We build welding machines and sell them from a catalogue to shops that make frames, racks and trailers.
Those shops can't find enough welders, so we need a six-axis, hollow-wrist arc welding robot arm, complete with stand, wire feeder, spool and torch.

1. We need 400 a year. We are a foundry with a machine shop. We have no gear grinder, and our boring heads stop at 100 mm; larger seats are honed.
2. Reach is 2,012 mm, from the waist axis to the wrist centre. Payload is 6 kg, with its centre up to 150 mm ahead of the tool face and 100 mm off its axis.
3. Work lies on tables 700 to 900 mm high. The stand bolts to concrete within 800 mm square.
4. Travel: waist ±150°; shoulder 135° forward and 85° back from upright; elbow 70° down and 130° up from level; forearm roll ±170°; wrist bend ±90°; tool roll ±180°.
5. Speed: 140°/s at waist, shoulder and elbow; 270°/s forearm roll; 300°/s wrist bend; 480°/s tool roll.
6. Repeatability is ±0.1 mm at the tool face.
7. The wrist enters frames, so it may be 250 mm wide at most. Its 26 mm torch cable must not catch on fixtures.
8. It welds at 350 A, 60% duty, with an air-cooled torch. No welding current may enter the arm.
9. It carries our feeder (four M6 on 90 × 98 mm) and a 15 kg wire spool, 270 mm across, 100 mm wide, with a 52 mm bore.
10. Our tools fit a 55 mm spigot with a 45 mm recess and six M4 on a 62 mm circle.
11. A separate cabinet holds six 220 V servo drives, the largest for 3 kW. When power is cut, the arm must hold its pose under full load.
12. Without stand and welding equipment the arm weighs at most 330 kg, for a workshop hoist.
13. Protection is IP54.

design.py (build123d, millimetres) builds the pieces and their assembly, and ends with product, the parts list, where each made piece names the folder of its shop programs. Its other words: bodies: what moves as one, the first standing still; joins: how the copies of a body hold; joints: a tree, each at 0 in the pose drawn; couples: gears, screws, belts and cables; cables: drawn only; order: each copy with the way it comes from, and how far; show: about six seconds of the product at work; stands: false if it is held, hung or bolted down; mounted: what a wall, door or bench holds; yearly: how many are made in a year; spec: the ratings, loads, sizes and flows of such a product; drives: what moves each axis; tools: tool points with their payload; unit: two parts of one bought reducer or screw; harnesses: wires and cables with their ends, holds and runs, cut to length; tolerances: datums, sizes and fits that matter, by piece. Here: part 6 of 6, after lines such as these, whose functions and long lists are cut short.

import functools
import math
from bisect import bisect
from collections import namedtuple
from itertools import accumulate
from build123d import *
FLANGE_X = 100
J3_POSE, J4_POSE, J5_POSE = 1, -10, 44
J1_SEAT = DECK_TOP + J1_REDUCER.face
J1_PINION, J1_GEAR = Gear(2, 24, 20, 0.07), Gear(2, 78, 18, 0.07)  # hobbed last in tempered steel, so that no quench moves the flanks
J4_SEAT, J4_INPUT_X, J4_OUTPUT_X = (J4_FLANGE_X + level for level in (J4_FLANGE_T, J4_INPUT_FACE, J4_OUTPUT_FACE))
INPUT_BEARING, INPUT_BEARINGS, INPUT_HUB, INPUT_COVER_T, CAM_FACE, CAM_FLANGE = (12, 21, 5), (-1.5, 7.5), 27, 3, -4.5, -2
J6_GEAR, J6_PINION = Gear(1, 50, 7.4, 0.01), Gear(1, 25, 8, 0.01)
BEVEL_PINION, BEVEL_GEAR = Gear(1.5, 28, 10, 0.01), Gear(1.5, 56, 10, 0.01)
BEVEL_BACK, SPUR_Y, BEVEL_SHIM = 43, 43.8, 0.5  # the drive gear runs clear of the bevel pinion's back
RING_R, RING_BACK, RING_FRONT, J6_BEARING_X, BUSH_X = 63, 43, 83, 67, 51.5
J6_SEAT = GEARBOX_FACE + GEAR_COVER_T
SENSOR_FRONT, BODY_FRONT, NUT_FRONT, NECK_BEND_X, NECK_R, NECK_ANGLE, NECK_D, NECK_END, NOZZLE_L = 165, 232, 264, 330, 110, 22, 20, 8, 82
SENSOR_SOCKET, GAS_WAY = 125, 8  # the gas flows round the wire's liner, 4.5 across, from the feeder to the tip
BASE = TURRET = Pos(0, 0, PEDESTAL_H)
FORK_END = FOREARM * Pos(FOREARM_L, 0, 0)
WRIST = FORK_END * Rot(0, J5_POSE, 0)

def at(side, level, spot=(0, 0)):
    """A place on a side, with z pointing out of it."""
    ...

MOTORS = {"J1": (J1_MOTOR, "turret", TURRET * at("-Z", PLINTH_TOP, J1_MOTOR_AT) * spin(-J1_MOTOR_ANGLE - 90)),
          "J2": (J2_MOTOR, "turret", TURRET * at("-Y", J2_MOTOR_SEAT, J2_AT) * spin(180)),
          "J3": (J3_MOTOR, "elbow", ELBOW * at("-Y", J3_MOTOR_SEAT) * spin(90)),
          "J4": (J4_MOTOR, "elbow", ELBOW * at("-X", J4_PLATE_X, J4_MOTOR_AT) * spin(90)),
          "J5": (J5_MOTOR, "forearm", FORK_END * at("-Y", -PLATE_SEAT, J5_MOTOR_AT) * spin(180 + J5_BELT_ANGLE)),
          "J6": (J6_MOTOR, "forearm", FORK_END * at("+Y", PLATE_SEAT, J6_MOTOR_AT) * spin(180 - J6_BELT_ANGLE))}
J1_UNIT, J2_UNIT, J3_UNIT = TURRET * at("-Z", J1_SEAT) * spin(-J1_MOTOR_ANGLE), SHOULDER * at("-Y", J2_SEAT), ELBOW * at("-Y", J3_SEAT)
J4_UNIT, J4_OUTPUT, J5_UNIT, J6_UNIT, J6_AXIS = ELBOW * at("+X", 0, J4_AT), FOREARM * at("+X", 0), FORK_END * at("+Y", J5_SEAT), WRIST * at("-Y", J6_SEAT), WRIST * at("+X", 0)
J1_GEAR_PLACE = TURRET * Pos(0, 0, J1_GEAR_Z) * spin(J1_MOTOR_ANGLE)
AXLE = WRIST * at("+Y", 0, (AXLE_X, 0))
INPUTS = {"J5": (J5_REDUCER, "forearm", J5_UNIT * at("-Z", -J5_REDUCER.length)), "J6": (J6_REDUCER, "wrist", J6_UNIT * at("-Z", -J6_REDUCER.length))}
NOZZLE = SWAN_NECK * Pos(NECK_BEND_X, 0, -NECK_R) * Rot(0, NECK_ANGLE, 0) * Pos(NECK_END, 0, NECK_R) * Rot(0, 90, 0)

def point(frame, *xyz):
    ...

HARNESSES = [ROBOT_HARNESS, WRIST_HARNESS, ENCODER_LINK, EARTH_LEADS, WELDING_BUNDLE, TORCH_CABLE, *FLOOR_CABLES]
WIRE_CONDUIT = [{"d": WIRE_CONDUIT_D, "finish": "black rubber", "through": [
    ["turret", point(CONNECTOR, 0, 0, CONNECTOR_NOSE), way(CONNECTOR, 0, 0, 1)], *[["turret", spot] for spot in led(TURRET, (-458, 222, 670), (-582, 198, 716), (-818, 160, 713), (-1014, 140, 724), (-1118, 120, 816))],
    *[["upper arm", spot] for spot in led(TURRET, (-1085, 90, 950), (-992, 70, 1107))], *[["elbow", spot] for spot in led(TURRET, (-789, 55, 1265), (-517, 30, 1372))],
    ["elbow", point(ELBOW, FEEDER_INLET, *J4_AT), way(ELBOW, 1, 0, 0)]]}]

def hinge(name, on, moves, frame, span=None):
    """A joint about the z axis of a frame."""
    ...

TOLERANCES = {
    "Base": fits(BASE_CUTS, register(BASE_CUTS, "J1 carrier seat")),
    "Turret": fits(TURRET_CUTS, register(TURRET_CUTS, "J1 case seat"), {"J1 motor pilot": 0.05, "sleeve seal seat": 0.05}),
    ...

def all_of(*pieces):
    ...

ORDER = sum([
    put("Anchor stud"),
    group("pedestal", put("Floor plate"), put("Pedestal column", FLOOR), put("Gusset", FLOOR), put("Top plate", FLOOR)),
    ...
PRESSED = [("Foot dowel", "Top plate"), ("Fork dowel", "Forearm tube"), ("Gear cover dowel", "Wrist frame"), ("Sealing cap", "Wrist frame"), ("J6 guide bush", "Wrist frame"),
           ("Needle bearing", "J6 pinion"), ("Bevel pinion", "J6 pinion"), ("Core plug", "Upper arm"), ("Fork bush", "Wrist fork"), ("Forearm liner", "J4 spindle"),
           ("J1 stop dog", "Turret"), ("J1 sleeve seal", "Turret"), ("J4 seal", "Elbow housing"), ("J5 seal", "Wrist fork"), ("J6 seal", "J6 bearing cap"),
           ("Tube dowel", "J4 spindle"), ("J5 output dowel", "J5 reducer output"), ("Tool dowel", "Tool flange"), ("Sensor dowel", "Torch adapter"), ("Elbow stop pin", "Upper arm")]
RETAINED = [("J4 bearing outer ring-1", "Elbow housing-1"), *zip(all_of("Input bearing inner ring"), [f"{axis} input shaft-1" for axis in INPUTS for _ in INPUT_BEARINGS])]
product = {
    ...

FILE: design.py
    # Reducer faces without an O-ring, their screws, the wrist gear cover and the ends of its axle take liquid gasket; the panel sockets bring their own; neither is drawn
    "joins": [*[["Pedestal column-1", plate, "weld"] for plate in all_of("Floor plate", "Top plate", "Gusset")],  # MAG fillet welds
              *[[gusset, "Floor plate-1", "weld"] for gusset in all_of("Gusset")],
              *[[copy, f"{host}-1", "press"] for piece, host in PRESSED for copy in all_of(piece)],
              ["Stop pin-1", "Base-1", "press"], ["Stop pin-2", "Upper arm-1", "press"],
              *[[bush, f"{host}-1", "press"] for bush, host in zip(all_of("Wire bush"), ("Wrist fork", "Elbow housing"))],
              *[[copy, host, "press"] for copy, host in zip(all_of("Input bearing outer ring"), [f"{axis} input cover-1" for axis in INPUTS for _ in INPUT_BEARINGS])],
              *[[copy, host, "glue"] for copy, host in RETAINED]],  # thin-section rings sit in low-strength retaining compound
    "joints": [hinge("J1", "base", "turret", TURRET * Pos(0, 0, J1_SEAT), [-165, 165]),  # the controller's limits; J1 to J3 meet their buffers 1 to 2 degrees further on
               hinge("J2", "turret", "upper arm", J2_UNIT, [-155, 100]),
               hinge("J3", "upper arm", "elbow", J3_UNIT, [-80 + J3_POSE, 150 + J3_POSE]),
               hinge("J4", "elbow", "forearm", J4_UNIT * Pos(0, 0, J4_OUTPUT_X), [-190 - J4_POSE, 190 - J4_POSE]),
               hinge("J5", "forearm", "wrist", FORK_END * at("+Y", 0), [-105 - J5_POSE, 110 - J5_POSE]),
               hinge("J6", "wrist", "flange", J6_AXIS * Pos(0, 0, J6_BEARING_X), [-210, 210]),
               hinge("J1 centre gear", "turret", "J1 centre gear", J1_GEAR_PLACE),
               hinge("J4 input", "elbow", "J4 input", J4_UNIT * Pos(0, 0, J4_INPUT_X)),
               hinge("J5 input", "forearm", "J5 input", J5_UNIT),
               hinge("J6 pinion", "wrist", "J6 pinion", AXLE * Pos(0, 0, SPUR_Y)),
               hinge("J6 drive gear", "wrist", "J6 drive gear", WRIST * at("+Y", J6_SEAT)),
               hinge("J6 input", "wrist", "J6 input", WRIST * at("+Y", J6_SEAT)),
               *[hinge(f"{axis} rotor", link, f"{axis} rotor", place) for axis, (_, link, place) in MOTORS.items()]],
    "couples": [{"follows": "J1 centre gear", "drive": "J1", "ratio": -36.75, "between": ["J1 reducer input-1", "J1 reducer carrier-1"], "unit": True},
                {"follows": "J1 rotor", "drive": "J1 centre gear", "ratio": J1_GEAR.teeth / J1_PINION.teeth, "between": ["J1 pinion-1", "J1 centre gear-1"]},
                {"follows": "J2 rotor", "drive": "J2", "ratio": 121, "between": ["J2 input gear-1", "J2 reducer carrier-1"], "unit": True},
                {"follows": "J3 rotor", "drive": "J3", "ratio": -105, "between": ["J3 input gear-1", "J3 reducer carrier-1"], "unit": True},
                {"follows": "J4 input", "drive": "J4", "ratio": -50, "between": ["J4 wave generator-1", "J4 reducer output-1"], "unit": True},
                {"follows": "J4 rotor", "drive": "J4 input", "between": ["J4 motor pulley-1", "J4 reducer pulley-1"], "belt": "J4 belt-1"},  # 56 to 32 teeth
                {"follows": "J5 input", "drive": "J5", "ratio": -80, "between": ["J5 wave generator-1", "J5 reducer output-1"], "unit": True},
                {"follows": "J5 rotor", "drive": "J5 input", "between": ["J5 motor pulley-1", "Wrist reducer pulley-1"], "belt": "J5 belt-1"},
                {"follows": "J6 pinion", "drive": "J6", "ratio": -BEVEL_GEAR.teeth / BEVEL_PINION.teeth, "between": ["Bevel pinion-1", "Bevel gear-1"]},
                {"follows": "J6 drive gear", "drive": "J6 pinion", "ratio": -J6_PINION.teeth / J6_GEAR.teeth, "between": ["J6 drive gear-1", "J6 pinion-1"]},
                {"follows": "J6 input", "drive": "J6 drive gear", "ratio": -50, "between": ["J6 wave generator-1", "J6 reducer output-1"], "unit": True},
                {"follows": "J6 rotor", "drive": "J6 input", "between": ["J6 motor pulley-1", "Wrist reducer pulley-2"], "belt": "J6 belt-1"}],  # the J6 motor also turns once for each turn of J5
    "drives": [{"joint": axis, "by": [f"{axis} motor stator-1", f"{axis} motor rotor-1"], "rated": rated, "peak": peak, "speed": speed, "brake": True, **({"with": "J5"} if axis == "J6" else {})}
               for axis, rated, peak, speed in (("J1", 880, 2450, 160), ("J2", 1225, 3060, 160), ("J3", 400, 1029, 169), ("J4", 72, 200, 301), ("J5", 34, 96, 338), ("J6", 15, 37, 535))],
    "tools": [{"on": "Tool flange-1", "at": point(WRIST, FLANGE_X, 0, 0), "payload_kg": 6}],
    "tolerances": TOLERANCES,
    "harnesses": HARNESSES,
    "cables": WIRE_CONDUIT,
    "order": ORDER,
    "show": [{"move": {"J1": -25, "J2": -28, "J3": -12, "J4": 40, "J5": -20, "J6": -50}, "seconds": 1.5},
             {"move": {"J1": 0, "J2": -22, "J3": -22, "J4": 10, "J5": -25, "J6": 0}, "seconds": 1.2, "steady": True},
             {"move": {"J1": 25, "J2": -28, "J3": -12, "J4": -20, "J5": -20, "J6": 50}, "seconds": 1.2, "steady": True},
             {"move": {"J1": 50, "J2": -10, "J3": -5, "J4": -70, "J5": 35, "J6": 180}, "seconds": 1.2},
             {"move": {"J1": 0, "J2": 0, "J3": 0, "J4": 0, "J5": 0, "J6": 0}, "seconds": 1.4}],
    "stands": False,
    "mounted": ["Floor plate-1", *all_of("Anchor stud")],  # the studs go on 170 deep into the concrete
    "spec": {"grams": 291000 + 138000 + 27000, "ip": 54, "volts": 220, "watts": 3000,
             "flows": [{"of": "argon", "bar": 0.1, "in": point(WRIST, SENSOR_SOCKET + 2, 0, 0), "out": point(NOZZLE, 6, 0, NOZZLE_L - 2), "bore": 2.5}]}}
